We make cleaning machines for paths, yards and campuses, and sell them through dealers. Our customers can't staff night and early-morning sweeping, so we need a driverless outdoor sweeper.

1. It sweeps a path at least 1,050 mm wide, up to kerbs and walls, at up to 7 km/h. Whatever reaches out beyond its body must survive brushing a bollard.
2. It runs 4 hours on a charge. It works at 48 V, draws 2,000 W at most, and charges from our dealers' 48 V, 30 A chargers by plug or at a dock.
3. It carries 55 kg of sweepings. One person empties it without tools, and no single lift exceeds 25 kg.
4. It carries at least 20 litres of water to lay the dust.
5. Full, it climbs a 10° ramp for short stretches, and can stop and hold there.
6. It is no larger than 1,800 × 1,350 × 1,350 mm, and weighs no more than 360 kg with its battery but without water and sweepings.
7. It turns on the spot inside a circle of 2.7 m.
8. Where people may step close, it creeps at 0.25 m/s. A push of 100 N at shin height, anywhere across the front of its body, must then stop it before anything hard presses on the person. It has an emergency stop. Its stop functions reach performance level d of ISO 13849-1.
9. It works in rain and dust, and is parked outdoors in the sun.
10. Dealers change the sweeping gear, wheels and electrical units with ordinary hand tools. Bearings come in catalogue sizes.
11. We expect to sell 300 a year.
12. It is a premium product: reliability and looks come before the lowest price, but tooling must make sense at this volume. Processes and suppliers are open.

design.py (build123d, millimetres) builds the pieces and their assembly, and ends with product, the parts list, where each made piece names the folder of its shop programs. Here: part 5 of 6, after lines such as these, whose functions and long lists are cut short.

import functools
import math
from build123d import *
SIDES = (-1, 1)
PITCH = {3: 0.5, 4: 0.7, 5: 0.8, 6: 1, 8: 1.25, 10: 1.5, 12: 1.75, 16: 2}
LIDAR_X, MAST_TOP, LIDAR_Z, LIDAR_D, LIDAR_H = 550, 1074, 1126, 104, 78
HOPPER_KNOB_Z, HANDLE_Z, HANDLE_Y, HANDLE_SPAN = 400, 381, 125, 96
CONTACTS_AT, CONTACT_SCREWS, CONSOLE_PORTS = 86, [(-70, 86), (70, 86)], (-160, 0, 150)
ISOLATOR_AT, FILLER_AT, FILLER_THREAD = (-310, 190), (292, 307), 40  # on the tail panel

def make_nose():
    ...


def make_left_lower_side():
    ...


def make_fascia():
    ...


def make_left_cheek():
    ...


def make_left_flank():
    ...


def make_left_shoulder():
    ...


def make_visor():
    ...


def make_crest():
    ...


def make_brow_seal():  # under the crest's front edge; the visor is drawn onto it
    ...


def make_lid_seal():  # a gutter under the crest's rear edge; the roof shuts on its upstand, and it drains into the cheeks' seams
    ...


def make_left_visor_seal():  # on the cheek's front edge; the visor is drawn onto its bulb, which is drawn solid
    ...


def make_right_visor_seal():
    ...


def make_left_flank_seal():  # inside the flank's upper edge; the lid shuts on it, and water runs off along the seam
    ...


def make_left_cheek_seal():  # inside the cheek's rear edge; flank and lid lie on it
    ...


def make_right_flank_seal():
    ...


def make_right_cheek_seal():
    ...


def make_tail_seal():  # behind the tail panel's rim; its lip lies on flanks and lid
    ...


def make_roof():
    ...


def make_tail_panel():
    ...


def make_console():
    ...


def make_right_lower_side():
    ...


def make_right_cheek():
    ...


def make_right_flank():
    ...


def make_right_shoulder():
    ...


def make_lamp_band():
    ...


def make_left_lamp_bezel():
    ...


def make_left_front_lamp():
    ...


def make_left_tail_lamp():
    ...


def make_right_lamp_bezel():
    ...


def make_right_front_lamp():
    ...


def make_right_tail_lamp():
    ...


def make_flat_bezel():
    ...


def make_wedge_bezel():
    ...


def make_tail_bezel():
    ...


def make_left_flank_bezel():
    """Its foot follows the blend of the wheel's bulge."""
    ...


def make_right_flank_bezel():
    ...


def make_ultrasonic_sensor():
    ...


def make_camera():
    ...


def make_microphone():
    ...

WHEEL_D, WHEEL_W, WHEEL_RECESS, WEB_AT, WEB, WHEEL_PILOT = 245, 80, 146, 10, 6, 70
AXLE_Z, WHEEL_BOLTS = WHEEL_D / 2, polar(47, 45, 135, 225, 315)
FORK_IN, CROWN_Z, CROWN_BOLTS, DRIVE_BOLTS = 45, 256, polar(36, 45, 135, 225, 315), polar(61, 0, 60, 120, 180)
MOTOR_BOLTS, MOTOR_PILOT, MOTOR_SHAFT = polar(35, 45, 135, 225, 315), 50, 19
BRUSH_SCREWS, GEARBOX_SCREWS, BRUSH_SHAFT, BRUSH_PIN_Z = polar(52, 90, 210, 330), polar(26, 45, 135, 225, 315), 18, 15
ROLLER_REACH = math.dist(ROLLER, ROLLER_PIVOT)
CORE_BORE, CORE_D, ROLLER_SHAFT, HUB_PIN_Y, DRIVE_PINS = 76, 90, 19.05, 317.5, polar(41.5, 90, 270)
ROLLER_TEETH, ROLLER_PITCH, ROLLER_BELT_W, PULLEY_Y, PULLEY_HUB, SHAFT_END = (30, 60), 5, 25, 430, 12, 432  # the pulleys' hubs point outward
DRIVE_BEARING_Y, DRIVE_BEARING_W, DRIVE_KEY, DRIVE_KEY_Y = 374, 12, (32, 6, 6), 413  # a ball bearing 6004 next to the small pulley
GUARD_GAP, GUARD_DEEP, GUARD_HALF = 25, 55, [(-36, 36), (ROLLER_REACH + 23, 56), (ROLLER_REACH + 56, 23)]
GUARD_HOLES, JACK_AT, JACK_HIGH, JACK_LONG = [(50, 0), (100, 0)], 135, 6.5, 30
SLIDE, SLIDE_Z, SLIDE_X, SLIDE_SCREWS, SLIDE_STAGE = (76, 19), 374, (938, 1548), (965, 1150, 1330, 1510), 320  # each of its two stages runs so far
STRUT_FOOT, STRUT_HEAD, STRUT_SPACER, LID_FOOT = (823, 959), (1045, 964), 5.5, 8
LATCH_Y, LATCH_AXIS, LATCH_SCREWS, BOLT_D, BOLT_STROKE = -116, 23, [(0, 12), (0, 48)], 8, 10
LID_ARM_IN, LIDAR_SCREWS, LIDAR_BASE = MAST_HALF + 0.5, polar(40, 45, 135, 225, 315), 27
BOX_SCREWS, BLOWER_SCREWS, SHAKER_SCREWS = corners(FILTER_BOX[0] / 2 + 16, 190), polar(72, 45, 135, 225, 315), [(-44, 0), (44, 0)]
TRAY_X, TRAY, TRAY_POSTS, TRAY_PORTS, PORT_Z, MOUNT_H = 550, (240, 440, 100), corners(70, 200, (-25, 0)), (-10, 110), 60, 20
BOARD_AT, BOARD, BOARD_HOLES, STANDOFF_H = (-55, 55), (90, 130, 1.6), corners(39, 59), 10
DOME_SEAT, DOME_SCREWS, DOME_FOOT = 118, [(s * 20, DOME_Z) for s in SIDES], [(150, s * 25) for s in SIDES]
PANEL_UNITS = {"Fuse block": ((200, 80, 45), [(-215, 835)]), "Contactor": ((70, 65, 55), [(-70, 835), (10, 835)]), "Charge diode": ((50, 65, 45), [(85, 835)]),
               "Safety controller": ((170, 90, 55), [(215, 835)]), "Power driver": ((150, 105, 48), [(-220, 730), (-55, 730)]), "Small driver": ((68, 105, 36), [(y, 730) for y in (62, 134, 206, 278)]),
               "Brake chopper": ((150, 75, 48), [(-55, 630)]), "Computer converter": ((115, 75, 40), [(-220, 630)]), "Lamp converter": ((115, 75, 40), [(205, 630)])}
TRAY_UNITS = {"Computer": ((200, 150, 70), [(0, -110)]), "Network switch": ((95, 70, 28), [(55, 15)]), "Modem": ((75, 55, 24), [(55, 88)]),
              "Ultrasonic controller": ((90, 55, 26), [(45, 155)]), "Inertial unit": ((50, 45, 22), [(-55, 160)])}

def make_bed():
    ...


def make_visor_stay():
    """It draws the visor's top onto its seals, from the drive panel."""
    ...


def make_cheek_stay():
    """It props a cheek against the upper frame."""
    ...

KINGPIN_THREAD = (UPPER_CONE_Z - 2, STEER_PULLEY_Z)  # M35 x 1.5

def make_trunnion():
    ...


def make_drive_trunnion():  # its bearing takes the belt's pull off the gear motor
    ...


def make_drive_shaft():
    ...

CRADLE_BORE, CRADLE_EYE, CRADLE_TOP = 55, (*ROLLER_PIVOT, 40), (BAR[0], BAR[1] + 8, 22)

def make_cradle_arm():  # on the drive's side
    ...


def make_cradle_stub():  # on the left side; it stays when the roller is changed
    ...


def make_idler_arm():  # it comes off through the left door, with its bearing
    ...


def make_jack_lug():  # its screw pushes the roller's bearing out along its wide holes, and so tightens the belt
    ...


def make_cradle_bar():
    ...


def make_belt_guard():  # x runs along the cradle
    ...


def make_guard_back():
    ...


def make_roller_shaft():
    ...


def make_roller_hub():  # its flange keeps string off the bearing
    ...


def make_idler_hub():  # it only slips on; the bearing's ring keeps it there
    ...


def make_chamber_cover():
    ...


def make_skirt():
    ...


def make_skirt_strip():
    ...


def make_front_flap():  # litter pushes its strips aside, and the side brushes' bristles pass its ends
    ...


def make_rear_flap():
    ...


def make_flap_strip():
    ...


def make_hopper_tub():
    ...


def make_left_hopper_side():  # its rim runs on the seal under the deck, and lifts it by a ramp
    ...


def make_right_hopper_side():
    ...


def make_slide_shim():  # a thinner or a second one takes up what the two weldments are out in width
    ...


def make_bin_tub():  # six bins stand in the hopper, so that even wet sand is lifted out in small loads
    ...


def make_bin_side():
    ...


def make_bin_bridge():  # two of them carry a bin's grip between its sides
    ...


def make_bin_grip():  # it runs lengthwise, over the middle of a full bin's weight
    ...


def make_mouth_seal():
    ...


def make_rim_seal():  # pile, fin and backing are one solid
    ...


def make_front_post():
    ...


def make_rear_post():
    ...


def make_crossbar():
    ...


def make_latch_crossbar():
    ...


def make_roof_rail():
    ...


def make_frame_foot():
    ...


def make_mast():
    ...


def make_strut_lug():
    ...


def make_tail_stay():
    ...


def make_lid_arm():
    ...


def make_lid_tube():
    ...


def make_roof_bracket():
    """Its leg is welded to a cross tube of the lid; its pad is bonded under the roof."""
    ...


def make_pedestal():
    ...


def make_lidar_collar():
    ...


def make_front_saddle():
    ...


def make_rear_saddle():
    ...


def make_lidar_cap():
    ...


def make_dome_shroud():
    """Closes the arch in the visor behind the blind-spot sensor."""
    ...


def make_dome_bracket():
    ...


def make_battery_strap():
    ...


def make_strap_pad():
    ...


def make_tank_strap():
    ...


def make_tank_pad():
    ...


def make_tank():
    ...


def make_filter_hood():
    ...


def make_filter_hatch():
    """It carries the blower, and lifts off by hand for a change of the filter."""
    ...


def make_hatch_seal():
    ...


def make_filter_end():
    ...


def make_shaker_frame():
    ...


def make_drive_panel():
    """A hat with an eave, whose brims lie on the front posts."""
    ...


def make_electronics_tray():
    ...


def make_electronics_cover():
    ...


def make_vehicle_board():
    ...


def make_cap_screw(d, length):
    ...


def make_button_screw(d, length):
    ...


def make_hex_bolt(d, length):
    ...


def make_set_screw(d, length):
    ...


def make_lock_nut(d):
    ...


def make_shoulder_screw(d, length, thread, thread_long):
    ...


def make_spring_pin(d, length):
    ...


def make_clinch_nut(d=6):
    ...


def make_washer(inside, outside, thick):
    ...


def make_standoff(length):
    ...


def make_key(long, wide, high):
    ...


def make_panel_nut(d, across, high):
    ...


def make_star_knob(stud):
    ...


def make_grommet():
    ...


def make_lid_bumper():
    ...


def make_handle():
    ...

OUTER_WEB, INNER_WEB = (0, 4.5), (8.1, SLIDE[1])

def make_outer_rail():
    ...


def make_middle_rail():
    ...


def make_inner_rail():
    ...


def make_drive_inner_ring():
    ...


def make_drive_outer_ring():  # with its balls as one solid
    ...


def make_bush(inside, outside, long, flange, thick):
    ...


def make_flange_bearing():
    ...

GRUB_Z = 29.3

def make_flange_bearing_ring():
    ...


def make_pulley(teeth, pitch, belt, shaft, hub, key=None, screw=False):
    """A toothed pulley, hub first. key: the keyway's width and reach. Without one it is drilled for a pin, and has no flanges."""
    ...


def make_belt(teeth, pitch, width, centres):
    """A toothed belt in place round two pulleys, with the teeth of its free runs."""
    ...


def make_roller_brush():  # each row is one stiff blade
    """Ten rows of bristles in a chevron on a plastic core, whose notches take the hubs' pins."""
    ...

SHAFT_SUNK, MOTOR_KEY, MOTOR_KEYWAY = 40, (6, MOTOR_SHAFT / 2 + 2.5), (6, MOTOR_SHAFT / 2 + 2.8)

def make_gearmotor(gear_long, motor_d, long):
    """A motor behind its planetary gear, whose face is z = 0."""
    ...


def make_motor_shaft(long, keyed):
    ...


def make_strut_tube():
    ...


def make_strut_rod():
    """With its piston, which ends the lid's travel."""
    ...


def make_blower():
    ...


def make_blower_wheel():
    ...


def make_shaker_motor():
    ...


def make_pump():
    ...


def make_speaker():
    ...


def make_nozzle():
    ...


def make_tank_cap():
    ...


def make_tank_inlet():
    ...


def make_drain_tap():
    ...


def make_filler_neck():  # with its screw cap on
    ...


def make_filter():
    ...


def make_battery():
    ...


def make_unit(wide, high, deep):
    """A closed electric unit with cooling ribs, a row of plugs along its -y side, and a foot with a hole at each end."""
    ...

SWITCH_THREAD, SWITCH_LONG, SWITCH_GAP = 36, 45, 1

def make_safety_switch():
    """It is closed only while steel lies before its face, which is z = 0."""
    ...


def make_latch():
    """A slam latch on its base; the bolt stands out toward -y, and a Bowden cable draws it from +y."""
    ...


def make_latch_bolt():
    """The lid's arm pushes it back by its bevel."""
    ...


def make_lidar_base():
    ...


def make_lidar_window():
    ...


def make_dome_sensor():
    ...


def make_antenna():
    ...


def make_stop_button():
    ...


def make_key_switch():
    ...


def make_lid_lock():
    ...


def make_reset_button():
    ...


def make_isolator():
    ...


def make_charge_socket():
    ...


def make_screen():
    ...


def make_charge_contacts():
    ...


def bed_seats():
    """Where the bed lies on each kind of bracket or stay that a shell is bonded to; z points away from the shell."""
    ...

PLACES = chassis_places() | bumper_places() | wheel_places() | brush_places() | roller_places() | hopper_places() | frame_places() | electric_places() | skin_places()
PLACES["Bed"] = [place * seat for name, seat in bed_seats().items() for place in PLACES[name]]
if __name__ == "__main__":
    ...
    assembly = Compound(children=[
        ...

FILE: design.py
        PLACES["Roller shaft"][0] * make_roller_shaft(),  # Roller shaft-1
        PLACES["Roller brush"][0] * make_roller_brush(),  # Roller brush-1
        PLACES["Roller hub"][0] * make_roller_hub(),  # Roller hub-1
        PLACES["Idler hub"][0] * make_idler_hub(),  # Idler hub-1
        *[place * make_spring_pin(5, 20) for place in PLACES["Drive pin"]],  # Drive pin
        *[place * make_spring_pin(5, 40) for place in PLACES["Cross pin"]],  # Cross pin
        PLACES["Trunnion"][0] * make_trunnion(),  # Trunnion-1
        PLACES["Drive trunnion"][0] * make_drive_trunnion(),  # Drive trunnion-1
        *[place * make_button_screw(6, 20) for place in PLACES["Trunnion screw"]],  # Trunnion screw
        *[place * make_lock_nut(6) for place in PLACES["Trunnion nut"]],  # Trunnion nut
        PLACES["Roller motor"][0] * make_gearmotor(70, 92, 235),  # Roller motor-1
        PLACES["Roller motor shaft"][0] * make_motor_shaft(40, 34),  # Roller motor shaft-1
        PLACES["Drive shaft"][0] * make_drive_shaft(),  # Drive shaft-1
        PLACES["Drive inner ring"][0] * make_drive_inner_ring(),  # Drive inner ring-1
        PLACES["Drive outer ring"][0] * make_drive_outer_ring(),  # Drive outer ring-1
        PLACES["Drive key"][0] * make_key(*DRIVE_KEY),  # Drive key-1
        PLACES["Motor pulley"][0] * make_pulley(ROLLER_TEETH[0], ROLLER_PITCH, ROLLER_BELT_W, MOTOR_SHAFT, PULLEY_HUB, key=MOTOR_KEYWAY, screw=True),  # Motor pulley-1
        PLACES["Motor set screw"][0] * make_set_screw(6, 8),  # Motor set screw-1
        PLACES["Roller pulley"][0] * make_pulley(ROLLER_TEETH[1], ROLLER_PITCH, ROLLER_BELT_W, ROLLER_SHAFT, PULLEY_HUB),  # Roller pulley-1
        PLACES["Roller belt"][0] * make_belt(ROLLER_TEETH, ROLLER_PITCH, ROLLER_BELT_W, ROLLER_REACH),  # Roller belt-1
        PLACES["Cradle arm"][0] * make_cradle_arm(),  # Cradle arm-1
        PLACES["Cradle stub"][0] * make_cradle_stub(),  # Cradle stub-1
        PLACES["Idler arm"][0] * make_idler_arm(),  # Idler arm-1
        *[place * make_hex_bolt(10, 20) for place in PLACES["Idler bolt"]],  # Idler bolt
        PLACES["Jack lug"][0] * make_jack_lug(),  # Jack lug-1
        PLACES["Jack screw"][0] * make_hex_bolt(6, JACK_LONG),  # Jack screw-1
        *[place * make_bush(50, CRADLE_BORE, 10, 63, 2) for place in PLACES["Cradle bush"]],  # Cradle bush
        PLACES["Cradle bar"][0] * make_cradle_bar(),  # Cradle bar-1
        *[place * make_cap_screw(8, 25) for place in PLACES["Bar screw"]],  # Bar screw
        *[place * make_flange_bearing() for place in PLACES["Flange bearing"]],  # Flange bearing
        *[place * make_flange_bearing_ring() for place in PLACES["Flange bearing ring"]],  # Flange bearing ring
        *[place * make_washer(8.4, 21, 4) for place in PLACES["Bearing washer"]],  # Bearing washer
        *[place * make_hex_bolt(8, 25) for place in PLACES["Bearing screw"]],  # Bearing screw
        *[place * make_set_screw(6, 5) for place in PLACES["Grub screw"]],  # Grub screw
        *[place * make_standoff(GUARD_GAP) for place in PLACES["Guard spacer"]],  # Guard spacer
        PLACES["Guard back"][0] * make_guard_back(),  # Guard back-1
        *[place * make_standoff(GUARD_DEEP) for place in PLACES["Guard post"]],  # Guard post
        PLACES["Belt guard"][0] * make_belt_guard(),  # Belt guard-1
        *[place * make_button_screw(6, 10) for place in PLACES["Guard screw"]],  # Guard screw
        *[place * make_chamber_cover() for place in PLACES["Chamber cover"]],  # Chamber cover
        *[place * make_hex_bolt(6, 10) for place in PLACES["Cover bolt"]],  # Cover bolt
        *[place * make_skirt() for place in PLACES["Skirt"]],  # Skirt
        *[place * make_skirt_strip() for place in PLACES["Skirt strip"]],  # Skirt strip
        *[place * make_hex_bolt(6, 14) for place in PLACES["Skirt bolt"]],  # Skirt bolt
        PLACES["Front flap"][0] * make_front_flap(),  # Front flap-1
        PLACES["Rear flap"][0] * make_rear_flap(),  # Rear flap-1
        *[place * make_flap_strip() for place in PLACES["Flap strip"]],  # Flap strip
        *[place * make_hex_bolt(6, 14) for place in PLACES["Flap bolt"]],  # Flap bolt
        *[place * make_clinch_nut() for place in PLACES["Flap nut"]],  # Flap nut
        *[place * make_clinch_nut() for place in PLACES["Skirt nut"]],  # Skirt nut
        PLACES["Hopper tub"][0] * make_hopper_tub(),  # Hopper tub-1
        PLACES["Left hopper side"][0] * make_left_hopper_side(),  # Left hopper side-1
        PLACES["Right hopper side"][0] * make_right_hopper_side(),  # Right hopper side-1
        PLACES["Fascia"][0] * make_fascia(),  # Fascia-1
        *[place * make_slide_shim() for place in PLACES["Slide shim"]],  # Slide shim
        *[place * make_outer_rail() for place in PLACES["Outer rail"]],  # Outer rail
        *[place * make_middle_rail() for place in PLACES["Middle rail"]],  # Middle rail
        *[place * make_inner_rail() for place in PLACES["Inner rail"]],  # Inner rail
        *[place * make_button_screw(6, 10) for place in PLACES["Outer rail screw"]],  # Outer rail screw
        *[place * make_button_screw(6, 12) for place in PLACES["Inner rail screw"]],  # Inner rail screw
        *[place * make_bin_tub() for place in PLACES["Bin tub"]],  # Bin tub
        *[place * make_bin_side() for place in PLACES["Bin side"]],  # Bin side
        *[place * make_bin_bridge() for place in PLACES["Bin bridge"]],  # Bin bridge
        *[place * make_bin_grip() for place in PLACES["Bin grip"]],  # Bin grip
        PLACES["Hopper switch"][0] * make_safety_switch(),  # Hopper switch-1
        *[place * make_panel_nut(12, 15, 2.5) for place in PLACES["Hopper switch nut"]],  # Hopper switch nut
        *[place * make_handle() for place in PLACES["Handle"]],  # Handle
        *[place * make_button_screw(6, 16) for place in PLACES["Handle screw"]],  # Handle screw
        PLACES["Mouth seal"][0] * make_mouth_seal(),  # Mouth seal-1
        *[place * make_rim_seal() for place in PLACES["Rim seal"]],  # Rim seal
        PLACES["Filter"][0] * make_filter(),  # Filter-1
        PLACES["Shaker frame"][0] * make_shaker_frame(),  # Shaker frame-1
        *[place * make_star_knob(90) for place in PLACES["Filter knob"]],  # Filter knob
        PLACES["Shaker motor"][0] * make_shaker_motor(),  # Shaker motor-1
        *[place * make_cap_screw(6, 12) for place in PLACES["Shaker screw"]],  # Shaker screw
        *[place * make_clinch_nut() for place in PLACES["Shaker nut"]],  # Shaker nut
        PLACES["Filter hood"][0] * make_filter_hood(),  # Filter hood-1
        *[place * make_filter_end() for place in PLACES["Filter end"]],  # Filter end
        *[place * make_clinch_nut() for place in PLACES["Hatch nut"]],  # Hatch nut
        PLACES["Hatch seal"][0] * make_hatch_seal(),  # Hatch seal-1
        PLACES["Filter hatch"][0] * make_filter_hatch(),  # Filter hatch-1
        *[place * make_star_knob(16) for place in PLACES["Hatch knob"]],  # Hatch knob
        PLACES["Blower"][0] * make_blower(),  # Blower-1
        PLACES["Blower wheel"][0] * make_blower_wheel(),  # Blower wheel-1
        *[place * make_button_screw(6, 10) for place in PLACES["Blower screw"]],  # Blower screw
        PLACES["Tank"][0] * make_tank(),  # Tank-1
        PLACES["Tank strap"][0] * make_tank_strap(),  # Tank strap-1
        *[place * make_tank_pad() for place in PLACES["Tank pad"]],  # Tank pad
        PLACES["Tank cap"][0] * make_tank_cap(),  # Tank cap-1
        PLACES["Tank inlet"][0] * make_tank_inlet(),  # Tank inlet-1
        PLACES["Drain tap"][0] * make_drain_tap(),  # Drain tap-1
        PLACES["Pump"][0] * make_pump(),  # Pump-1
        *[place * make_nozzle() for place in PLACES["Nozzle"]],  # Nozzle
        *[place * make_lock_nut(10) for place in PLACES["Nozzle nut"]],  # Nozzle nut
        *[place * make_frame_foot() for place in PLACES["Frame foot"]],  # Frame foot
        *[place * make_front_post() for place in PLACES["Front post"]],  # Front post
        *[place * make_rear_post() for place in PLACES["Rear post"]],  # Rear post
        PLACES["Crossbar"][0] * make_crossbar(),  # Crossbar-1
        PLACES["Latch crossbar"][0] * make_latch_crossbar(),  # Latch crossbar-1

        PLACES["Latch"][0] * make_latch(),  # Latch-1
        PLACES["Latch bolt"][0] * make_latch_bolt(),  # Latch bolt-1
        *[place * make_cap_screw(4, 8) for place in PLACES["Latch screw"]],  # Latch screw
        *[place * make_clinch_nut() for place in PLACES["Tail nut"]],  # Tail nut
        *[place * make_roof_rail() for place in PLACES["Roof rail"]],  # Roof rail
        PLACES["Mast"][0] * make_mast(),  # Mast-1
        *[place * make_strut_lug() for place in PLACES["Strut lug"]],  # Strut lug
        *[place * make_tail_stay() for place in PLACES["Tail stay"]],  # Tail stay
        PLACES["Pedestal"][0] * make_pedestal(),  # Pedestal-1
        PLACES["Lidar base"][0] * make_lidar_base(),  # Lidar base-1
        PLACES["Lidar window"][0] * make_lidar_window(),  # Lidar window-1
        *[place * make_cap_screw(6, 65) for place in PLACES["Lidar screw"]],  # Lidar screw
        PLACES["Lidar cap"][0] * make_lidar_cap(),  # Lidar cap-1
        PLACES["Cap screw"][0] * make_cap_screw(6, 16),  # Cap screw-1
        *[place * make_lid_arm() for place in PLACES["Lid arm"]],  # Lid arm
        *[place * make_lid_tube() for place in PLACES["Lid tube"]],  # Lid tube
        *[place * make_roof_bracket() for place in PLACES["Roof bracket"]],  # Roof bracket
        *[place * make_shoulder_screw(8, 6, 6, 11) for place in PLACES["Hinge screw"]],  # Hinge screw
        *[place * make_lock_nut(6) for place in PLACES["Hinge nut"]],  # Hinge nut
        *[place * make_lid_bumper() for place in PLACES["Lid bumper"]],  # Lid bumper
        *[place * make_strut_tube() for place in PLACES["Strut tube"]],  # Strut tube
        *[place * make_strut_rod() for place in PLACES["Strut rod"]],  # Strut rod
        *[place * make_washer(6.1, 12, STRUT_SPACER) for place in PLACES["Strut spacer"]],  # Strut spacer
        *[place * make_shoulder_screw(6, 12, 5, 9.5) for place in PLACES["Strut screw"]],  # Strut screw
        PLACES["Battery"][0] * make_battery(),  # Battery-1
        PLACES["Battery strap"][0] * make_battery_strap(),  # Battery strap-1
        PLACES["Strap pad"][0] * make_strap_pad(),  # Strap pad-1
        PLACES["Speaker"][0] * make_speaker(),  # Speaker-1
        PLACES["Drive panel"][0] * make_drive_panel(),  # Drive panel-1
        *[place * make_cap_screw(6, 10) for place in PLACES["Panel bolt"]],  # Panel bolt
        *[place * make_clinch_nut() for place in PLACES["Panel nut"]],  # Panel nut
        *[place * make_cheek_stay() for place in PLACES["Cheek stay"]],  # Cheek stay
        *[place * make_cap_screw(6, 16) for place in PLACES["Cheek stay bolt"]],  # Cheek stay bolt
        *[place * make_clinch_nut() for place in PLACES["Cheek stay nut"]],  # Cheek stay nut
        *[place * make_unit(*PANEL_UNITS["Power driver"][0]) for place in PLACES["Power driver"]],  # Power driver
        *[place * make_unit(*PANEL_UNITS["Small driver"][0]) for place in PLACES["Small driver"]],  # Small driver
        *[place * make_unit(*PANEL_UNITS["Contactor"][0]) for place in PLACES["Contactor"]],  # Contactor
        PLACES["Fuse block"][0] * make_unit(*PANEL_UNITS["Fuse block"][0]),  # Fuse block-1
        PLACES["Safety controller"][0] * make_unit(*PANEL_UNITS["Safety controller"][0]),  # Safety controller-1
        PLACES["Charge diode"][0] * make_unit(*PANEL_UNITS["Charge diode"][0]),  # Charge diode-1
        PLACES["Brake chopper"][0] * make_unit(*PANEL_UNITS["Brake chopper"][0]),  # Brake chopper-1
        PLACES["Computer converter"][0] * make_unit(*PANEL_UNITS["Computer converter"][0]),  # Computer converter-1
        PLACES["Lamp converter"][0] * make_unit(*PANEL_UNITS["Lamp converter"][0]),  # Lamp converter-1
        *[place * make_cap_screw(4, 12) for place in PLACES["Panel screw"]],  # Panel screw
        *[place * make_clinch_nut(4) for place in PLACES["Unit nut"]],  # Unit nut
        PLACES["Visor stay"][0] * make_visor_stay(),  # Visor stay-1
        PLACES["Visor stay screw"][0] * make_cap_screw(6, 12),  # Visor stay screw-1
        PLACES["Visor stay nut"][0] * make_clinch_nut(),  # Visor stay nut-1
        PLACES["Electronics tray"][0] * make_electronics_tray(),  # Electronics tray-1
        *[place * make_standoff(TRAY[2]) for place in PLACES["Tray post"]],  # Tray post
        PLACES["Electronics cover"][0] * make_electronics_cover(),  # Electronics cover-1
        *[place * make_button_screw(6, 10) for place in PLACES["Tray cover screw"]],  # Tray cover screw
        PLACES["Computer"][0] * make_unit(*TRAY_UNITS["Computer"][0]),  # Computer-1
        PLACES["Network switch"][0] * make_unit(*TRAY_UNITS["Network switch"][0]),  # Network switch-1
        PLACES["Modem"][0] * make_unit(*TRAY_UNITS["Modem"][0]),  # Modem-1
        PLACES["Ultrasonic controller"][0] * make_unit(*TRAY_UNITS["Ultrasonic controller"][0]),  # Ultrasonic controller-1
        PLACES["Inertial unit"][0] * make_unit(*TRAY_UNITS["Inertial unit"][0]),  # Inertial unit-1
        *[place * make_cap_screw(4, 12) for place in PLACES["Tray screw"]],  # Tray screw
        *[place * make_clinch_nut(4) for place in PLACES["Tray nut"]],  # Tray nut
        PLACES["Vehicle board"][0] * make_vehicle_board(),  # Vehicle board-1
        *[place * make_washer(3, 4.2, STANDOFF_H) for place in PLACES["Board standoff"]],  # Board standoff
        *[place * make_button_screw(3, 6) for place in PLACES["Board screw"]],  # Board screw
        *[place * make_grommet() for place in PLACES["Grommet"]],  # Grommet
        PLACES["Nose"][0] * make_nose(),  # Nose-1
        PLACES["Left lower side"][0] * make_left_lower_side(),  # Left lower side-1
        PLACES["Right lower side"][0] * make_right_lower_side(),  # Right lower side-1
        PLACES["Left cheek"][0] * make_left_cheek(),  # Left cheek-1
        PLACES["Right cheek"][0] * make_right_cheek(),  # Right cheek-1
        PLACES["Left shoulder"][0] * make_left_shoulder(),  # Left shoulder-1
        PLACES["Right shoulder"][0] * make_right_shoulder(),  # Right shoulder-1
        PLACES["Left tail lamp"][0] * make_left_tail_lamp(),  # Left tail lamp-1
        PLACES["Right tail lamp"][0] * make_right_tail_lamp(),  # Right tail lamp-1
        PLACES["Visor"][0] * make_visor(),  # Visor-1
        PLACES["Crest"][0] * make_crest(),  # Crest-1
        PLACES["Brow seal"][0] * make_brow_seal(),  # Brow seal-1
        PLACES["Lid seal"][0] * make_lid_seal(),  # Lid seal-1
        PLACES["Left visor seal"][0] * make_left_visor_seal(),  # Left visor seal-1
        PLACES["Right visor seal"][0] * make_right_visor_seal(),  # Right visor seal-1
        PLACES["Left flank seal"][0] * make_left_flank_seal(),  # Left flank seal-1
        PLACES["Right flank seal"][0] * make_right_flank_seal(),  # Right flank seal-1
        PLACES["Left cheek seal"][0] * make_left_cheek_seal(),  # Left cheek seal-1
        PLACES["Right cheek seal"][0] * make_right_cheek_seal(),  # Right cheek seal-1
        PLACES["Tail seal"][0] * make_tail_seal(),  # Tail seal-1
        *[place * make_bed() for place in PLACES["Bed"]],  # Bed
        PLACES["Lidar collar"][0] * make_lidar_collar(),  # Lidar collar-1
        PLACES["Lamp band"][0] * make_lamp_band(),  # Lamp band-1
        PLACES["Dome shroud"][0] * make_dome_shroud(),  # Dome shroud-1
        PLACES["Dome bracket"][0] * make_dome_bracket(),  # Dome bracket-1
        PLACES["Roof"][0] * make_roof(),  # Roof-1
        PLACES["Left lamp bezel"][0] * make_left_lamp_bezel(),  # Left lamp bezel-1
        PLACES["Right lamp bezel"][0] * make_right_lamp_bezel(),  # Right lamp bezel-1
        PLACES["Left front lamp"][0] * make_left_front_lamp(),  # Left front lamp-1
        PLACES["Right front lamp"][0] * make_right_front_lamp(),  # Right front lamp-1
        PLACES["Left flank"][0] * make_left_flank(),  # Left flank-1
        PLACES["Right flank"][0] * make_right_flank(),  # Right flank-1
        *[place * make_button_screw(4, 10) for place in PLACES["Flank screw"]],  # Flank screw
        *[place * make_button_screw(4, 10) for place in PLACES["Corner screw"]],  # Corner screw
        PLACES["Tail panel"][0] * make_tail_panel(),  # Tail panel-1
        *[place * make_washer(6.4, 12, 1.6) for place in PLACES["Tail washer"]],  # Tail washer
        *[place * make_button_screw(6, 16) for place in PLACES["Tail screw"]],  # Tail screw
        PLACES["Console"][0] * make_console(),  # Console-1
        *[place * make_button_screw(6, 20) for place in PLACES["Console screw"]],  # Console screw
        PLACES["Screen"][0] * make_screen(),  # Screen-1
        PLACES["Stop button"][0] * make_stop_button(),  # Stop button-1
        PLACES["Key switch"][0] * make_key_switch(),  # Key switch-1
        PLACES["Lid lock"][0] * make_lid_lock(),  # Lid lock-1
        PLACES["Reset button"][0] * make_reset_button(),  # Reset button-1
        PLACES["Charge socket"][0] * make_charge_socket(),  # Charge socket-1
        *[place * make_panel_nut(22, 26, 2.5) for place in PLACES["Console nut"]],  # Console nut
        PLACES["Isolator"][0] * make_isolator(),  # Isolator-1
        PLACES["Isolator nut"][0] * make_panel_nut(22, 26, 2.5),  # Isolator nut-1
        PLACES["Filler neck"][0] * make_filler_neck(),  # Filler neck-1
        PLACES["Filler nut"][0] * make_panel_nut(FILLER_THREAD, 46, 5),  # Filler nut-1
        PLACES["Charge contacts"][0] * make_charge_contacts(),  # Charge contacts-1
        *[place * make_button_screw(6, 12) for place in PLACES["Contact screw"]],  # Contact screw
        *[place * make_flat_bezel() for place in PLACES["Flat bezel"]],  # Flat bezel
        *[place * make_wedge_bezel() for place in PLACES["Wedge bezel"]],  # Wedge bezel
        *[place * make_tail_bezel() for place in PLACES["Tail bezel"]],  # Tail bezel
        PLACES["Left flank bezel"][0] * make_left_flank_bezel(),  # Left flank bezel-1
        PLACES["Right flank bezel"][0] * make_right_flank_bezel(),  # Right flank bezel-1
        *[place * make_ultrasonic_sensor() for place in PLACES["Ultrasonic sensor"]],  # Ultrasonic sensor
        *[place * make_camera() for place in PLACES["Camera"]],  # Camera
        PLACES["Microphone"][0] * make_microphone(),  # Microphone-1
        PLACES["Front saddle"][0] * make_front_saddle(),  # Front saddle-1
        PLACES["Rear saddle"][0] * make_rear_saddle(),  # Rear saddle-1
        *[place * make_antenna() for place in PLACES["Antenna"]],  # Antenna
        PLACES["Dome sensor"][0] * make_dome_sensor(),  # Dome sensor-1
        *[place * make_cap_screw(4, 12) for place in PLACES["Dome screw"]],  # Dome screw
    ])

    def copies(name, *numbers):
        return [f"{name}-{k}" for k in numbers or range(1, len(PLACES[name]) + 1)]

    def every(*names):
        return [copy for name in names for copy in copies(name)]

    def half(side, *names):
        """The copies on the left (1) or right (2) side."""
        return [copy for name in names for copy in copies(name)[(side - 1) * len(PLACES[name]) // 2:side * len(PLACES[name]) // 2]]

    def place_of(copy):
        name, number = copy.rsplit("-", 1)
        return PLACES[name][int(number) - 1]

    def beds(*brackets):
        return [f"Bed-{every(*bed_seats()).index(copy) + 1}" for copy in brackets]

    def xyz(vector):
        return [round(v, 4) + 0.0 for v in Vector(vector)]

    def made(material, finish, *names):
        return {name: {"folder": name.lower().replace(" ", "_"), "material": material, "finish": finish} for name in names}

    def standard(size, *names):
        return {name: {"bought": size} for name in names}

    def bought(what, material, finish, grams, *threads, **more):
        return {"bought": what, "material": material, "finish": finish, "grams": grams, **({"threads": [t for row in threads for t in row]} if threads else {}), **more}

    def thread(d, start, end, points=((0, 0),), male=False, pitch=None):
        return [{"male": male, "d": d, "pitch": pitch or PITCH[d], "from": xyz((x, y, start)), "to": xyz((x, y, end))} for x, y in points]

    def side_thread(d, start, end, z):
        return [{"male": False, "d": d, "pitch": PITCH[d], "from": [start, 0, z], "to": [end, 0, z]}]

    def closed_unit(name, what, grams, finish="aluminium"):
        return {name: bought(what, "PA66" if "plastic" in finish else "aluminium", finish, grams)}

    STEEL, ALUMINIUM, SHEET_ALUMINIUM = "mild steel S235", "aluminium 6061-T6", "aluminium 5052-H32"
    TRACTION = "hub gear motor 48 V 800 W brushless, planetary 18:1, output 42 N m at 170 rpm, with encoder and spring-applied brake 24 V with hand release"
    SERVO = "servo gear motor 48 V 200 W, planetary 50:1"
    ROLLER_MOTOR = "brushless gear motor 48 V 800 W, planetary 3:1, with Hall sensors"
    BRUSH_MOTOR = "brushless angle gear motor 48 V 90 W, 37.5:1, with Hall sensors"
    ACTUATOR = "electric linear actuator 12 V, 1500 N, 6 mm/s, stroke 50, self-locking, with potentiometer"
    BLOWER, STRUT, LIDAR = "brushless blower motor 48 V 120 W, with scroll and wheel", "gas spring with eyes 6/15, stroke 130, 120 N", "lidar, 16 lines, 24 V 12 W"
    LATCH, RAILS = "slam latch for a Bowden cable, sprung bolt 8, stroke 10", "heavy telescopic slide 76 x 19 x 610, travel 640, with end stops, 220 kg a pair"
    rail_threads = lambda web: [{"male": False, "d": 6, "pitch": PITCH[6], "from": [0, web[0], x - SLIDE_X[0]], "to": [0, web[1], x - SLIDE_X[0]]} for x in SLIDE_SCREWS]
    TAPER, UCFL, BULLET = "taper roller bearing 30207, 35 x 72 x 18.25", "oval flanged bearing unit UCFL204-12, shaft 19.05, bolts 90 apart", "lift-off barrel hinge for welding, 10 x 40, pin 10 long"
    motor_threads, knob = thread(6, 0, -14, MOTOR_BOLTS), lambda stud: bought(f"star knob 32, M6x{stud} stud, DIN 6336", "PA6-GF30", "black plastic", 13 + stud // 5, thread(6, 0, -stud, male=True))
    post = lambda long: bought(f"hexagon standoff M6 x {long}, male and female", "steel", "zinc steel", long * 2 // 3, thread(6, 0, -8, male=True), thread(6, long, long - 14))
    panel_thread, screwed_hub = thread(22, 0, -14, male=True, pitch=1), side_thread(6, MOTOR_KEYWAY[1], 20, PULLEY_HUB / 2)

    pieces = {
        **made(STEEL, "black paint", "Deck", "Chamber hood", "Bulkhead", "Cross tube", "Axle beam", "Head plate", "Peg", "Pivot bar", "Door post", "Shell stay", "Bumper hanger", "Switch bracket",
               "Spring seat", "Battery tray", "Deck stop", "Lug", "Arm lug", "Bar lug", "Bumper bar", "Bumper stays", "Body bracket", "Nose bracket", "Hood bracket", "Door stay", "Fork crown",
               "Axle leg", "Drive leg", "Servo plate", "Encoder bridge", "Brush arm", "Pivot tube", "Left motor plate", "Right motor plate", "Cradle arm", "Cradle stub", "Idler arm", "Jack lug",
               "Cradle bar", "Belt guard", "Chamber cover", "Skirt strip", "Flap strip", "Hopper tub", "Shaker frame", "Filter hood", "Filter end", "Tank strap", "Battery strap", "Frame foot",
               "Front post", "Rear post", "Crossbar", "Roof rail", "Mast", "Strut lug", "Tail stay", "Lid arm", "Lid tube", "Roof bracket", "Dome bracket", "Belt shield", "Belt floor", "Side stay",
               "Corner stay", "Cheek stay", "Visor bracket", "Visor post", "Guard back", "Left hopper side", "Right hopper side", "Latch crossbar",
               "Bumper rib", "Bumper arm", "Bumper shaft", "Striker", "Spring lug", "Visor stay"),
        **made("structural steel S355", "black paint", "Side plate"), **made("stainless steel 304", "stainless steel", "Bumper spring", "Swing spring"),
        **made(STEEL, "white paint", "Door"), **made(STEEL, "zinc steel", "Kingpin housing", "Trunnion", "Drive trunnion", "Bearing spacer"), **made(STEEL, "blackened steel", "Wheel hub"),
        **made("steel C45", "zinc steel", "Kingpin", "Stub axle", "Roller shaft", "Drive shaft"), **made(ALUMINIUM, "black paint", "Brush hub", "Pedestal"), **made(ALUMINIUM, "aluminium", "Bin grip", "Roller hub"),
        **made(SHEET_ALUMINIUM, "aluminium", "Drive panel", "Electronics tray", "Electronics cover", "Filter hatch", "Slide shim", "Bin tub", "Bin side", "Bin bridge"),
        **made("acetal (POM)", "black plastic", "Idler hub", "Lidar cap"), **made("brass C360", "brass", "Spring spigot", "Swing bush"),
        **made("HDPE", "white plastic", "Tank"), **made("FR4", "green paint", "Vehicle board"),
        **made("rubber EPDM", "black rubber", "Lidar collar"),
        **made("rubber NR", "#8e1420 rubber", "Skirt"), **made("rubber NR", "black rubber", "Front flap", "Rear flap", "Strap pad"), **made("foam", "black rubber", "Mouth seal", "Hatch seal", "Tank pad"),
        **made("ABS", "white paint", "Nose", "Fascia", "Tail panel", *(f"{side} {name}" for side in ("Left", "Right") for name in ("lower side", "cheek", "flank", "shoulder"))),
        **made("ABS", "black paint", "Crest", "Roof", "Console"), **made("PC", "black paint", "Visor"),
        **made("ASA", "black plastic", "Lamp band", "Left lamp bezel", "Right lamp bezel", "Dome shroud", "Front saddle", "Rear saddle"),
        **made("ASA", "white plastic", "Flat bezel", "Wedge bezel", "Tail bezel", "Left flank bezel", "Right flank bezel"),

        **standard("ISO4762 M4x8", "Encoder screw", "Latch screw"), **standard("ISO4762 M4x12", "Dome screw", "Panel screw", "Tray screw"), **standard("ISO4762 M6x10", "Panel bolt"),
        **standard("ISO4762 M6x12 with nylon patch", "Deck screw", "Shaker screw", "Visor stay screw"), **standard("ISO4762 M6x16 with nylon patch", "Servo screw", "Cap screw", "Cheek stay bolt"),
        **standard("ISO4762 M6x40", "Clevis bolt"), **standard("ISO4762 M6x65", "Lidar screw"), **standard("ISO4762 M6x110 with nylon patch", "Visor screw"),
        **standard("ISO4762 M8x20 with thread lock", "Drive screw"), **standard("ISO4762 M8x25 with thread lock", "Bar screw"), **standard("ISO4762 M8x25", "Arm screw"), **standard("ISO4762 M8x45 with nylon patch", "Brush screw"),
        **standard("ISO4762 M10x16 with thread lock", "Stub screw"), **standard("ISO4762 M10x25 with thread lock", "Housing screw"),
        **standard("ISO7380 M3x6", "Board screw"), **standard("ISO7380 M4x10", "Flank screw", "Corner screw"), **standard("ISO7380 M6x12", "Contact screw"),
        **standard("ISO7380 M6x10 with nylon patch", "Outer rail screw", "Guard screw", "Blower screw", "Tray cover screw"), **standard("ISO7380 M6x12 with nylon patch", "Inner rail screw"),
        **standard("ISO7380 M6x14 with thread lock", "Gearbox screw"), **standard("ISO4017 M6x30 with nylon patch", "Jack screw"), **standard("ISO4017 M8x25 with nylon patch", "Bearing screw"),
        **standard("ISO7380 M6x16 with nylon patch", "Handle screw", "Tail screw", "Side stay screw", "Seat screw"), **standard("ISO7380 M6x20 with nylon patch", "Trunnion screw", "Console screw"),
        **standard("ISO4017 M6x10 with nylon patch", "Cover bolt"), **standard("ISO4017 M6x14 with nylon patch", "Skirt bolt", "Flap bolt"), **standard("ISO4017 M10x16 with thread lock", "Wheel bolt"),
        **standard("ISO4017 M10x20 with thread lock", "Crown bolt", "Pivot screw"), **standard("ISO4017 M10x20 with nylon patch", "Idler bolt"), **standard("ISO4017 M12x30 with thread lock", "Axle bolt"),
        **standard("ISO4026 M6x5", "Grub screw"), **standard("ISO4026 M6x8 with thread lock", "Servo set screw", "Motor set screw"),
        **standard("ISO7040 M6", "Clevis nut", "Trunnion nut", "Hinge nut"), **standard("ISO7040 M8", "Arm nut"),
        **standard("ISO7040 M10", "Nozzle nut"), **standard("ISO7040 M16", "Hub nut"), **standard("ISO7089 M6", "Tail washer", "Visor washer"), **standard("ISO7089 M12", "Axle washer"),
        **standard("CLINCH M6", "Deck nut", "Stay nut", "Flap nut", "Skirt nut", "Shaker nut", "Panel nut", "Side stay nut", "Visor nut", "Tail nut", "Hatch nut", "Cheek stay nut", "Visor stay nut"),
        **standard("STANDOFF M3x10", "Board standoff"), **standard("FOOT 20x8", "Lid bumper"), **standard("DIN6799 5", "Lift clip"), **standard("CLINCH M4", "Unit nut", "Tray nut"),

        **{name: bought("large washer 10.5 x 40 x 3", "steel", "zinc steel", 27) for name in ("Pulley washer", "Pivot washer")},
        "Brush washer": bought("large washer 8.4 x 24 x 2", "steel", "zinc steel", 6), "Bearing washer": bought("thick washer DIN 7349 8.4 x 21 x 4", "steel", "zinc steel", 9),
        "Key": bought("parallel key DIN6885 A 8 x 7 x 32, steel C45", "steel C45", "bright steel", 13), "Drive key": bought("parallel key DIN6885 A 6 x 6 x 32, steel C45", "steel C45", "bright steel", 9),
        **{name: bought("sealed ball bearing 6004-2RS, 20 x 42 x 12", "bearing steel 100Cr6", "ground steel", grams) for name, grams in (("Drive inner ring", 21), ("Drive outer ring", 48))},
        "Hub washer": bought("thick washer DIN 7349 17 x 40 x 6", "steel", "zinc steel", 48),
        **{name: bought("sealed ball bearing 6205-2RS, 25 x 52 x 15", "bearing steel 100Cr6", "ground steel", grams) for name, grams in (("Inner ring", 40), ("Outer ring", 88))},
        "Magnet bolt": bought("encoder magnet in a hexagon bolt M10x20", "stainless steel 304", "stainless steel", 22, thread(10, 0, -20, male=True)),
        "Bearing nut": bought("slotted lock nut GUK 35x1.5 with nylon insert", "steel", "zinc steel", 80, thread(35, 0, 11.2, pitch=1.5)),
        "Bearing shield": bought("Nilos ring 30207 AV", "steel", "zinc steel", 8),
        **{name: bought("hex lock nut M22x1, 26 across flats, 2.5 high", "brass", "nickel", 4, thread(22, 0, 2.5, pitch=1)) for name in ("Console nut", "Isolator nut")},
        "Filler nut": bought("hex lock nut M40x1.5, 46 across flats, 5 high", "brass", "nickel", 24, thread(FILLER_THREAD, 0, 5, pitch=1.5)),
        **{name: bought("hex lock nut M12x1, 15 across flats, 2.5 high", "brass", "nickel", 2, thread(12, 0, 2.5, pitch=1)) for name in ("Switch nut", "Hopper switch nut")},
        "Hinge screw": bought("shoulder screw 8 x 6, M6, ISO 7379, 12.9", "alloy steel 12.9", "blackened steel", 10, thread(6, 0, -11, male=True)),
        "Bumper screw": bought("shoulder screw 12 x 10, M10, ISO 7379, 12.9, with thread lock", "alloy steel 12.9", "blackened steel", 32, thread(10, 0, -16, male=True)),
        "Strut screw": bought("shoulder screw 6 x 12, M5, ISO 7379, 12.9", "alloy steel 12.9", "blackened steel", 6, thread(5, 0, -9.5, male=True)),
        "Spring post": bought("grooved post for an extension spring, 6 x 32, M6, with thread lock", "stainless steel 304", "stainless steel", 10, thread(6, 0, -7, male=True)),
        "Strut spacer": bought("spacer sleeve 6.1 x 12 x 5.5", "PA6", "black plastic", 1), "Guard spacer": post(GUARD_GAP), "Guard post": post(GUARD_DEEP), "Tray post": post(TRAY[2]),
        "Star knob": knob(16), "Hatch knob": knob(16), "Filter knob": knob(90),
        "Drive pin": bought("slotted spring pin ISO 8752 5 x 20, heavy duty", "spring steel", "oiled spring steel", 2),
        "Cross pin": bought("slotted spring pin ISO 8752 5 x 40, heavy duty", "spring steel", "oiled spring steel", 4),
        "Rubber mount": bought("rubber buffer mount 25 x 20 M6, stud 18 mm and tapped hole", "rubber bonded to steel plates", "black rubber", 30, thread(6, 0, -18, male=True), thread(6, MOUNT_H, MOUNT_H - 6)),
        "Hub pin": bought("slotted spring pin ISO 8752 6 x 40, heavy duty", "spring steel", "oiled spring steel", 6),
        "Lift pin": bought("headed clevis pin 6 h11 x 35, grooved for an E-clip", "stainless steel 304", "stainless steel", 9),
        **{name: bought("EPDM sealing strip 28 x 2, self-adhesive", "rubber EPDM", "black rubber", 35, flexible=True) for name in ("Brow seal", "Left cheek seal", "Right cheek seal")},
        "Lid seal": bought("EPDM gutter profile 33 x 8.4 on a steel carrier, with a sponge upstand, self-adhesive", "rubber EPDM", "black rubber", 120),
        **{name: bought("EPDM edge seal 18 x 7.6 with a hollow bulb, self-adhesive", "rubber EPDM", "black rubber", 30) for name in ("Left visor seal", "Right visor seal")},
        **{name: bought("EPDM sealing strip 24 x 2, self-adhesive", "rubber EPDM", "black rubber", 45, flexible=True) for name in ("Left flank seal", "Right flank seal")},
        "Tail seal": bought("EPDM sealing strip 15 x 2, self-adhesive", "rubber EPDM", "black rubber", 50, flexible=True),
        "Rim seal": bought("pile seal for sliding faces 10 x 7, with a centre fin, self-adhesive", "polypropylene pile, soft as felt", "black rubber", 12),
        "Bed": bought("bed of elastic polyurethane adhesive 30 x 30 x 3", "polyurethane rubber", "black rubber", 3),
        "Grommet": bought("rubber grommet for a 30 mm hole, 30 x 24, 3 mm panel", "rubber", "black rubber", 4),
        "Hinge pin": bought(BULLET, STEEL, "grey paint", 14), "Hinge socket": bought(BULLET, STEEL, "grey paint", 9),
        "Handle": bought("bow handle, M6 holes 96 apart", "aluminium", "black paint", 65, thread(6, 0, 12, [(s * HANDLE_SPAN / 2, 0) for s in SIDES])),
        "Outer rail": bought(RAILS, "steel", "zinc steel", 1250, rail_threads(OUTER_WEB)), "Middle rail": bought(RAILS, "steel", "zinc steel", 1050),
        "Inner rail": bought(RAILS, "steel", "zinc steel", 600, rail_threads(INNER_WEB[::-1])),
        "Cup": bought(TAPER, "bearing steel 100Cr6", "ground steel", 106), "Cone": bought(TAPER, "bearing steel 100Cr6", "ground steel", 214),
        "Shaft seal": bought("rotary shaft seal 50 x 72 x 8, type A, nbr", "rubber", "black rubber", 37),
        "Pivot bush": bought("flanged plain bush 25.4 x 28.6 x 19, flange 35, plastic", "filled PA6", "dark grey plastic", 4),
        "Hanger bush": bought("flanged plain bush 12 x 14 x 7, flange 20, plastic", "filled PA6", "dark grey plastic", 1),
        "Thrust washer": bought("thrust washer 13.2 x 24 x 1, plastic", "filled PA6", "dark grey plastic", 1),
        "Cradle bush": bought("flanged plain bush 50 x 55 x 10, flange 63, plastic", "filled PA6", "dark grey plastic", 8),
        "Flange bearing": bought(UCFL, "cast iron", "green paint", 388), "Flange bearing ring": bought(UCFL, "bearing steel 100Cr6", "bright steel", 80, side_thread(6, ROLLER_SHAFT / 2, 14.1, GRUB_Z)),
        "Kingpin pulley": bought("timing pulley HTD 8M, 66 teeth, 30 mm belt, bore 30, keyway", "aluminium 6061", "aluminium", 1900),
        "Servo pulley": bought("timing pulley HTD 8M, 22 teeth, 30 mm belt, bore 19, keyway", "steel", "blackened steel", 560, screwed_hub),
        "Motor pulley": bought("timing pulley HTD 5M, 30 teeth, 25 mm belt, bore 19, keyway", "steel", "blackened steel", 410, screwed_hub),
        "Roller pulley": bought("timing pulley HTD 5M, 60 teeth, 25 mm belt, no flanges, bore 19.05, pinned", "aluminium 6061", "aluminium", 570),
        "Steering belt": bought("timing belt round-tooth 8 mm, 30 wide, endless, 800 long, 100 teeth", "rubber", "black rubber", 115, flexible=True),
        "Roller belt": bought("timing belt round-tooth 5 mm, 25 wide, endless, 650 long, 130 teeth", "rubber", "black rubber", 58, flexible=True),
        "Wheel": bought("wheel 245 x 80, solid rubber tyre on a steel disc, 4 x M10 on 94, 300 kg", "rubber on steel", "black rubber", 5000),
        "Side brush": bought("side brush 470, nylon tufts in a polypropylene disc", "PP", "black plastic", 1400),
        "Roller brush": bought("roller brush 280 x 610, polypropylene chevron rows on a tube core", "PP", "dark grey plastic", 4200),
        "Filter": bought("pleated dust filter 390 x 270 x 80, 2.5 m2, with gasket", "polyester fleece in a PU frame", "#d9d2bd plastic", 1300),
        "Traction motor": bought(TRACTION, "steel", "black paint", 8800, thread(8, -FORK_IN, 12 - FORK_IN, DRIVE_BOLTS), thread(12, FORK_IN, FORK_IN - 22)),
        "Traction hub": bought(TRACTION, "steel", "black paint", 3200, thread(10, WEB_AT, WEB_AT - 14, WHEEL_BOLTS)),
        "Servo": bought(SERVO, "steel", "black paint", 3600, motor_threads), "Servo shaft": bought(SERVO, "steel", "bright steel", 230),
        "Roller motor": bought(ROLLER_MOTOR, "steel", "black paint", 6200, motor_threads), "Roller motor shaft": bought(ROLLER_MOTOR, "steel", "bright steel", 180),
        "Brush motor": bought(BRUSH_MOTOR, "aluminium", "black paint", 1900, thread(6, 0, 10, GEARBOX_SCREWS)), "Brush shaft": bought(BRUSH_MOTOR, "steel", "bright steel", 150),
        "Actuator": bought(ACTUATOR, "aluminium and zinc", "dark grey paint", 673), "Actuator rod": bought(ACTUATOR, "stainless steel", "chrome", 217),
        "Strut tube": bought(STRUT, STEEL, "black paint", 90), "Strut rod": bought(STRUT, "steel C35", "chrome", 47),
        "Blower": bought(BLOWER, "aluminium", "dark grey paint", 2400, thread(6, 0, 10, BLOWER_SCREWS)), "Blower wheel": bought(BLOWER, "aluminium", "aluminium", 350),
        "Shaker motor": bought("enclosed vibration motor 12 V 30 W", "steel", "blue paint", 1100), "Pump": bought("diaphragm pump 12 V 18 W, 2 l/min", "PP", "black plastic", 550),
        "Nozzle": bought("flat spray nozzle on a lance, M10, with hose barb and 0.3 bar anti-drip check valve", "brass", "black paint", 110, thread(10, 0, -17, male=True)),
        "Tank cap": bought("push-in tank cap 50 with suction pipe, float switch 3.3 V and breather barb", "rubber EPDM", "blue plastic", 90),
        "Tank inlet": bought("push-in tank connector for a 38 hole, barb for 32 hose", "rubber EPDM", "black plastic", 15),
        "Drain tap": bought("drain tap with push-in grommet for a 14 hole, barb for 10 hose", "PP", "black plastic", 15),
        "Filler neck": bought("water filler neck M40x1.5 for 32 hose, with screw cap", "PP", "black plastic", 50, thread(FILLER_THREAD, 0, -14, male=True, pitch=1.5)),
        "Battery": bought("LiFePO4 battery 48 V 90 Ah, sealed IP67, with protection, thermistors and CAN", "steel", "dark grey paint", 38000),
        **closed_unit("Power driver", "brushless motor driver 48 V 50 A, CAN, safe torque off", 850), **closed_unit("Small driver", "brushless motor driver 48 V 12 A, CAN, safe torque off", 300),
        **closed_unit("Contactor", "contactor 48 V 100 A with precharge and mirror contact, coil 24 V", 450, "black plastic"),
        **closed_unit("Fuse block", "fuse block 48 V: 80 A main, 2 x 40 A charge, 20 A, 7.5 A and 5 A, with negative bar", 650, "black plastic"),
        **closed_unit("Charge diode", "blocking diode module 100 V 60 A, ideal diode", 180), **closed_unit("Brake chopper", "brake chopper 48 V with resistor, 200 W, 2 kW peak", 800),
        **closed_unit("Safety controller", "safety controller 24 V 5 W, two channels, PL d, with brake output and speed monitor", 600, "yellow plastic"), **closed_unit("Computer converter", "isolated converter 48 V to 24 V 6 A", 480),
        **closed_unit("Lamp converter", "isolated converter 48 V to 12 V 15 A", 480), **closed_unit("Computer", "fanless navigation computer 24 V 45 W", 2300, "dark grey paint"),
        **closed_unit("Network switch", "Ethernet switch 24 V 3 W", 220), **closed_unit("Modem", "4G modem and satellite receiver 24 V 4 W", 160),
        **closed_unit("Ultrasonic controller", "ultrasonic controller 12 V 2 W, RS-485", 150), **closed_unit("Inertial unit", "inertial unit 5 V 1 W", 70, "red paint"),
        "Encoder": bought("magnetic absolute encoder 12 V, CAN", "aluminium", "aluminium", 110), "Speaker": bought("weatherproof speaker 8 ohm 10 W", "ABS", "black plastic", 350),
        **{name: bought("inductive safety switch M12x1, 24 V, two channels, closed by steel within 4 mm", "brass", "nickel", 40, thread(12, 0, SWITCH_THREAD, male=True, pitch=1))
           for name in ("Bumper switch", "Hopper switch")},
        "Latch": bought(LATCH, "steel", "zinc steel", 170, thread(4, 0, 8, LATCH_SCREWS)), "Latch bolt": bought(LATCH, "steel", "nickel", 28),
        "Lid lock": bought("key lock 22 mm that pulls a Bowden cable 12 mm, spring return", "zinc", "chrome", 80, panel_thread),
        "Reset button": bought("push button 22 mm, 24 V, 1 NO", "PA6", "blue plastic", 30, panel_thread),
        "Isolator": bought("battery isolator 48 V 200 A, 22 mm, with removable key", "PA6", "red plastic", 140, panel_thread),
        "Lidar base": bought(LIDAR, "aluminium", "aluminium", 450, thread(6, 0, 12, LIDAR_SCREWS)), "Lidar window": bought(LIDAR, "PC", "black plastic", 420, thread(6, LIDAR_H, LIDAR_H - 9)),
        "Dome sensor": bought("blind-spot dome lidar 24 V 6 W", "aluminium", "black plastic", 260, thread(4, 0, 8, [(y, 0) for y, _ in DOME_SCREWS])),
        "Ultrasonic sensor": bought("ultrasonic sensor 12 V 0.3 W, sealed, RS-485", "ABS", "black plastic", 25), "Camera": bought("sealed camera 5 V 1 W", "aluminium", "black plastic", 25),
        "Microphone": bought("sealed microphone 5 V", "ABS", "black plastic", 4), "Antenna": bought("domed satellite and 4G antenna, adhesive base", "ABS", "white plastic", 320),
        **{f"{side} front lamp": bought(f"LED running lamp and turn signal 12 V 5 W, {side.lower()}", "PC", "#ffffff plastic", 40) for side in ("Left", "Right")},
        **{f"{side} tail lamp": bought(f"LED tail lamp and turn signal 12 V 3 W, {side.lower()}", "PC", "#d0141e plastic", 25) for side in ("Left", "Right")},
        "Stop button": bought("emergency stop button 22 mm, 2 NC, twist to release", "PA6", "red plastic", 55, panel_thread),
        "Key switch": bought("key switch 22 mm, 48 V, wakes the battery", "zinc", "chrome", 60, panel_thread), "Charge socket": bought("charging socket 48 V 30 A with cap", "PA6", "black plastic", 50, panel_thread),
        "Screen": bought("LED screen 24 V 5 W, sealed, adhesive back", "PC", "dark grey plastic", 220),
        "Charge contacts": bought("docking contacts 48 V 30 A", "PA6", "copper", 300, thread(6, 0, 10, [(x, 0) for x, _ in CONTACT_SCREWS]))}
    pieces["Kingpin"]["threads"] = thread(35, *KINGPIN_THREAD, male=True, pitch=1.5)

    HANDS, SIDE_NAMES = {1: "left", 2: "right"}, {1: "Left", 2: "Right"}
    ACTUATORS = {1: "left brush", 2: "right brush", 3: "roller"}
    bodies = {
        "frame": ["Deck-1"],  # it takes the electronics too, which give a little on their rubber mounts
        "bumper": every("Bumper bar", "Bumper stays", "Bumper rib", "Bumper arm", "Bumper shaft", "Striker", "Bumper screw") + half(1, "Spring seat", "Spring spigot", "Seat screw"),
        "fork": every("Fork crown", "Axle leg", "Drive leg", "Crown bolt", "Kingpin", "Cone", "Bearing shield", "Bearing nut", "Key", "Kingpin pulley", "Pulley washer", "Magnet bolt",
                      "Traction motor", "Drive screw", "Axle washer", "Axle bolt") + ["Peg-3"],
        "servo shaft": every("Servo shaft", "Servo pulley", "Servo set screw"),
        "front wheel": ["Traction hub-1", "Wheel-1", *copies("Wheel bolt", 1, 2, 3, 4)],
        **{f"{hand} wheel": [f"Wheel-{k + 1}", *copies("Wheel bolt", *range(4 * k + 1, 4 * k + 5)), *half(k, "Wheel hub", "Outer ring")] for k, hand in HANDS.items()},
        **{f"{hand} arm": half(k, "Brush arm", "Pivot tube", "Pivot bush", "Arm lug", "Spring lug", "Arm screw", "Arm nut", "Swing bush", "Thrust washer") for k, hand in HANDS.items()},
        **{f"{hand} swing": [f"{SIDE_NAMES[k]} motor plate-1", *half(k, "Brush motor", "Gearbox screw", "Spring post")] for k, hand in HANDS.items()},
        **{f"{hand} brush": half(k, "Brush shaft", "Brush hub", "Hub pin", "Side brush", "Brush washer", "Brush screw") for k, hand in HANDS.items()},
        "cradle": every("Cradle arm", "Cradle stub", "Idler arm", "Idler bolt", "Jack lug", "Jack screw", "Cradle bush", "Cradle bar", "Bar lug", "Bar screw", "Flange bearing", "Bearing washer",
                        "Bearing screw", "Guard spacer", "Guard back", "Guard post", "Belt guard", "Guard screw", "Roller belt"),
        "roller": every("Roller shaft", "Roller brush", "Roller hub", "Idler hub", "Drive pin", "Cross pin", "Roller pulley", "Flange bearing ring", "Grub screw"),
        "roller motor shaft": every("Roller motor shaft", "Drive shaft", "Drive inner ring", "Drive key", "Motor pulley", "Motor set screw"),
        **{f"{name} actuator": [f"Actuator-{k}"] for k, name in ACTUATORS.items()}, **{f"{name} actuator rod": [f"Actuator rod-{k}", f"Lift pin-{k}", f"Lift clip-{k}"] for k, name in ACTUATORS.items()},
        "fan": ["Blower wheel-1"],
        "lid": every("Lid arm", "Lid tube", "Roof bracket", "Roof", "Left shoulder", "Right shoulder", "Front saddle", "Rear saddle", "Antenna") + beds(*every("Roof bracket")) + copies("Strut screw", 2, 4) + copies("Strut spacer", 2, 4),
        **{f"{hand} {part.lower()}": [f"{part}-{k}"] for k, hand in HANDS.items() for part in ("Strut tube", "Strut rod")},
        **{f"{hand} door": half(k, "Door", "Hinge socket") for k, hand in HANDS.items()},
        **{f"{hand} slide": [f"Middle rail-{k}"] for k, hand in HANDS.items()},
        "hopper": every("Hopper tub", "Left hopper side", "Right hopper side", "Slide shim", "Inner rail", "Inner rail screw", "Bin tub", "Bin side", "Bin bridge", "Bin grip", "Fascia", "Handle", "Handle screw"),
        "latch": ["Latch bolt-1"],
        **{f"{name} knob": [f"Star knob-{k}"] for k, name in {**HANDS, 3: "hopper"}.items()}}

    def join(kind, first, *others):
        return [[first, other, kind] for other in others]

    def each(kind, firsts, others):
        return [[a, b, kind] for a, b in zip(firsts, others, strict=True)]

    side_stays = [f"{name}-{k}" for k in HANDS for name in ("Side stay", "Corner stay")]

    # Welds are MIG, and long seams are stitched. Polyurethane bonds the shells to their brackets through the beds, and lamps, cameras and ultrasonic sensors to the shells.
    joins = [
        *join("weld", "Deck-1", *every("Side plate", "Bulkhead", "Door post", "Battery tray", "Deck stop", "Visor post"), *every("Lug")),
        *(j for k in HANDS for j in join("weld", f"Side plate-{k}", *every("Cross tube", "Axle beam", "Pivot bar", "Chamber hood", "Bulkhead"), f"Door post-{k}")),
        *(j for k in HANDS for j in join("weld", f"Bumper hanger-{k}", "Deck-1", f"Switch bracket-{k}", f"Spring seat-{k + 2}") + join("press", f"Bumper hanger-{k}", f"Hanger bush-{k}")),
        *(j for k in HANDS for j in join("weld", f"Cross tube-{k}", f"Belt shield-{k}", *every("Belt floor"))),
        *join("weld", "Head plate-1", *every("Cross tube"), "Peg-1", "Peg-2"), *join("weld", "Cross tube-1", *every("Bumper hanger")), *join("weld", "Bulkhead-1", "Chamber hood-1"),
        *(j for k in HANDS for j in join("weld", f"Door post-{k}", *half(k, "Hinge pin")) + join("weld", f"Door-{k}", *half(k, "Hinge socket"))),
        *join("weld", "Fork crown-1", "Axle leg-1", "Drive leg-1", "Peg-3"), *join("weld", "Cradle bar-1", *every("Bar lug")), *join("weld", "Cradle arm-1", "Jack lug-1"),
        *join("weld", "Bumper stays-1", "Bumper bar-1", "Bumper rib-1"), *join("weld", "Bumper bar-1", "Bumper rib-1"),
        *(j for k in HANDS for j in join("weld", f"Bumper arm-{k}", *every("Bumper bar", "Bumper stays", "Bumper rib", "Bumper shaft"), f"Striker-{k}", f"Spring seat-{k}")),
        *(j for k in HANDS for j in join("weld", f"Brush arm-{k}", f"Pivot tube-{k}", *half(k, "Arm lug", "Spring lug")) + join("press", f"Pivot tube-{k}", *half(k, "Pivot bush"))),
        *join("weld", "Hopper tub-1", "Left hopper side-1", "Right hopper side-1"), *join("weld", "Filter hood-1", *every("Filter end")),
        *(j for k in range(1, 7) for part, ends in ((f"Bin tub-{k}", "Bin side"), (f"Bin bridge-{2 * k - 1}", "Bin side"), (f"Bin bridge-{2 * k}", "Bin side"), (f"Bin grip-{k}", "Bin bridge"))
          for j in join("weld", part, *copies(ends, 2 * k - 1, 2 * k))), *([tub, "Hopper tub-1", "rests"] for tub in every("Bin tub")),
        *each("weld", every("Front post", "Rear post"), every("Frame foot")), *each("weld", every("Front post", "Rear post"), every("Shell stay")),
        *join("weld", "Crossbar-1", *every("Front post", "Roof rail", "Mast", "Strut lug")), *join("weld", "Latch crossbar-1", *every("Rear post", "Roof rail", "Tail stay")),
        *(j for k in HANDS for j in join("weld", f"Lid arm-{k}", *every("Lid tube")) + join("weld", f"Lid tube-{k}", *half(k, "Roof bracket"))),
        *join("press", "Deck-1", *every("Deck nut")), *each("press", every("Door stay"), every("Stay nut")), *join("press", "Shaker frame-1", *every("Shaker nut")),
        *each("press", side_stays + every("Visor bracket", "Visor stay", "Cheek stay"), every("Side stay nut", "Visor nut", "Visor stay nut", "Cheek stay nut")),
        *join("press", "Filter hood-1", *every("Hatch nut")), *(j for k in HANDS for j in join("press", f"Tail stay-{k}", *half(k, "Tail nut"))),
        *join("press", "Drive panel-1", *every("Panel nut", "Unit nut")), *join("press", "Chamber hood-1", *half(1, "Flap nut")), *join("press", "Bulkhead-1", *half(2, "Flap nut")),
        *(j for k in HANDS for j in join("press", f"Chamber cover-{k}", *half(k, "Skirt nut"))), *join("glue", "Battery strap-1", "Strap pad-1"),
        *each("glue", every("Deck stop")[-2:] + 3 * ["Tank strap-1"], every("Tank pad")), ["Tank-1", "Deck-1", "rests"],
        *join("press", "Kingpin housing-1", *every("Cup", "Shaft seal")), *(j for k in HANDS for j in join("press", f"Wheel hub-{k}", *half(k, "Outer ring"))),
        *each("press", every("Cradle stub", "Cradle arm"), every("Cradle bush")), *join("press", "Roller hub-1", *every("Drive pin")),
        *join("press", "Drive trunnion-1", "Drive outer ring-1"), *join("press", "Drive shaft-1", "Drive inner ring-1"), *each("press", every("Brush hub", "Brush shaft"), every("Hub pin", "Hub pin")),
        *each("snap", every("Lift pin"), every("Lift clip")),
        *join("press", "Roller shaft-1", *every("Cross pin")), *join("press", "Electronics tray-1", *every("Board standoff", "Tray nut")), *join("press", "Tank-1", *every("Tank cap", "Tank inlet", "Drain tap")),
        *join("glue", "Bulkhead-1", "Mouth seal-1"), *join("glue", "Deck-1", *every("Rim seal")), *join("glue", "Filter hood-1", "Hatch seal-1"), *join("glue", "Latch crossbar-1", *every("Lid bumper")),
        *each("glue", every(*bed_seats()), every("Bed")),
        *join("glue", "Nose-1", *beds(*copies("Body bracket", 1, 5), *every("Nose bracket")), *every("Lamp band", "Left lamp bezel", "Right lamp bezel", "Left front lamp", "Right front lamp"),
              *every("Flat bezel", "Wedge bezel")),
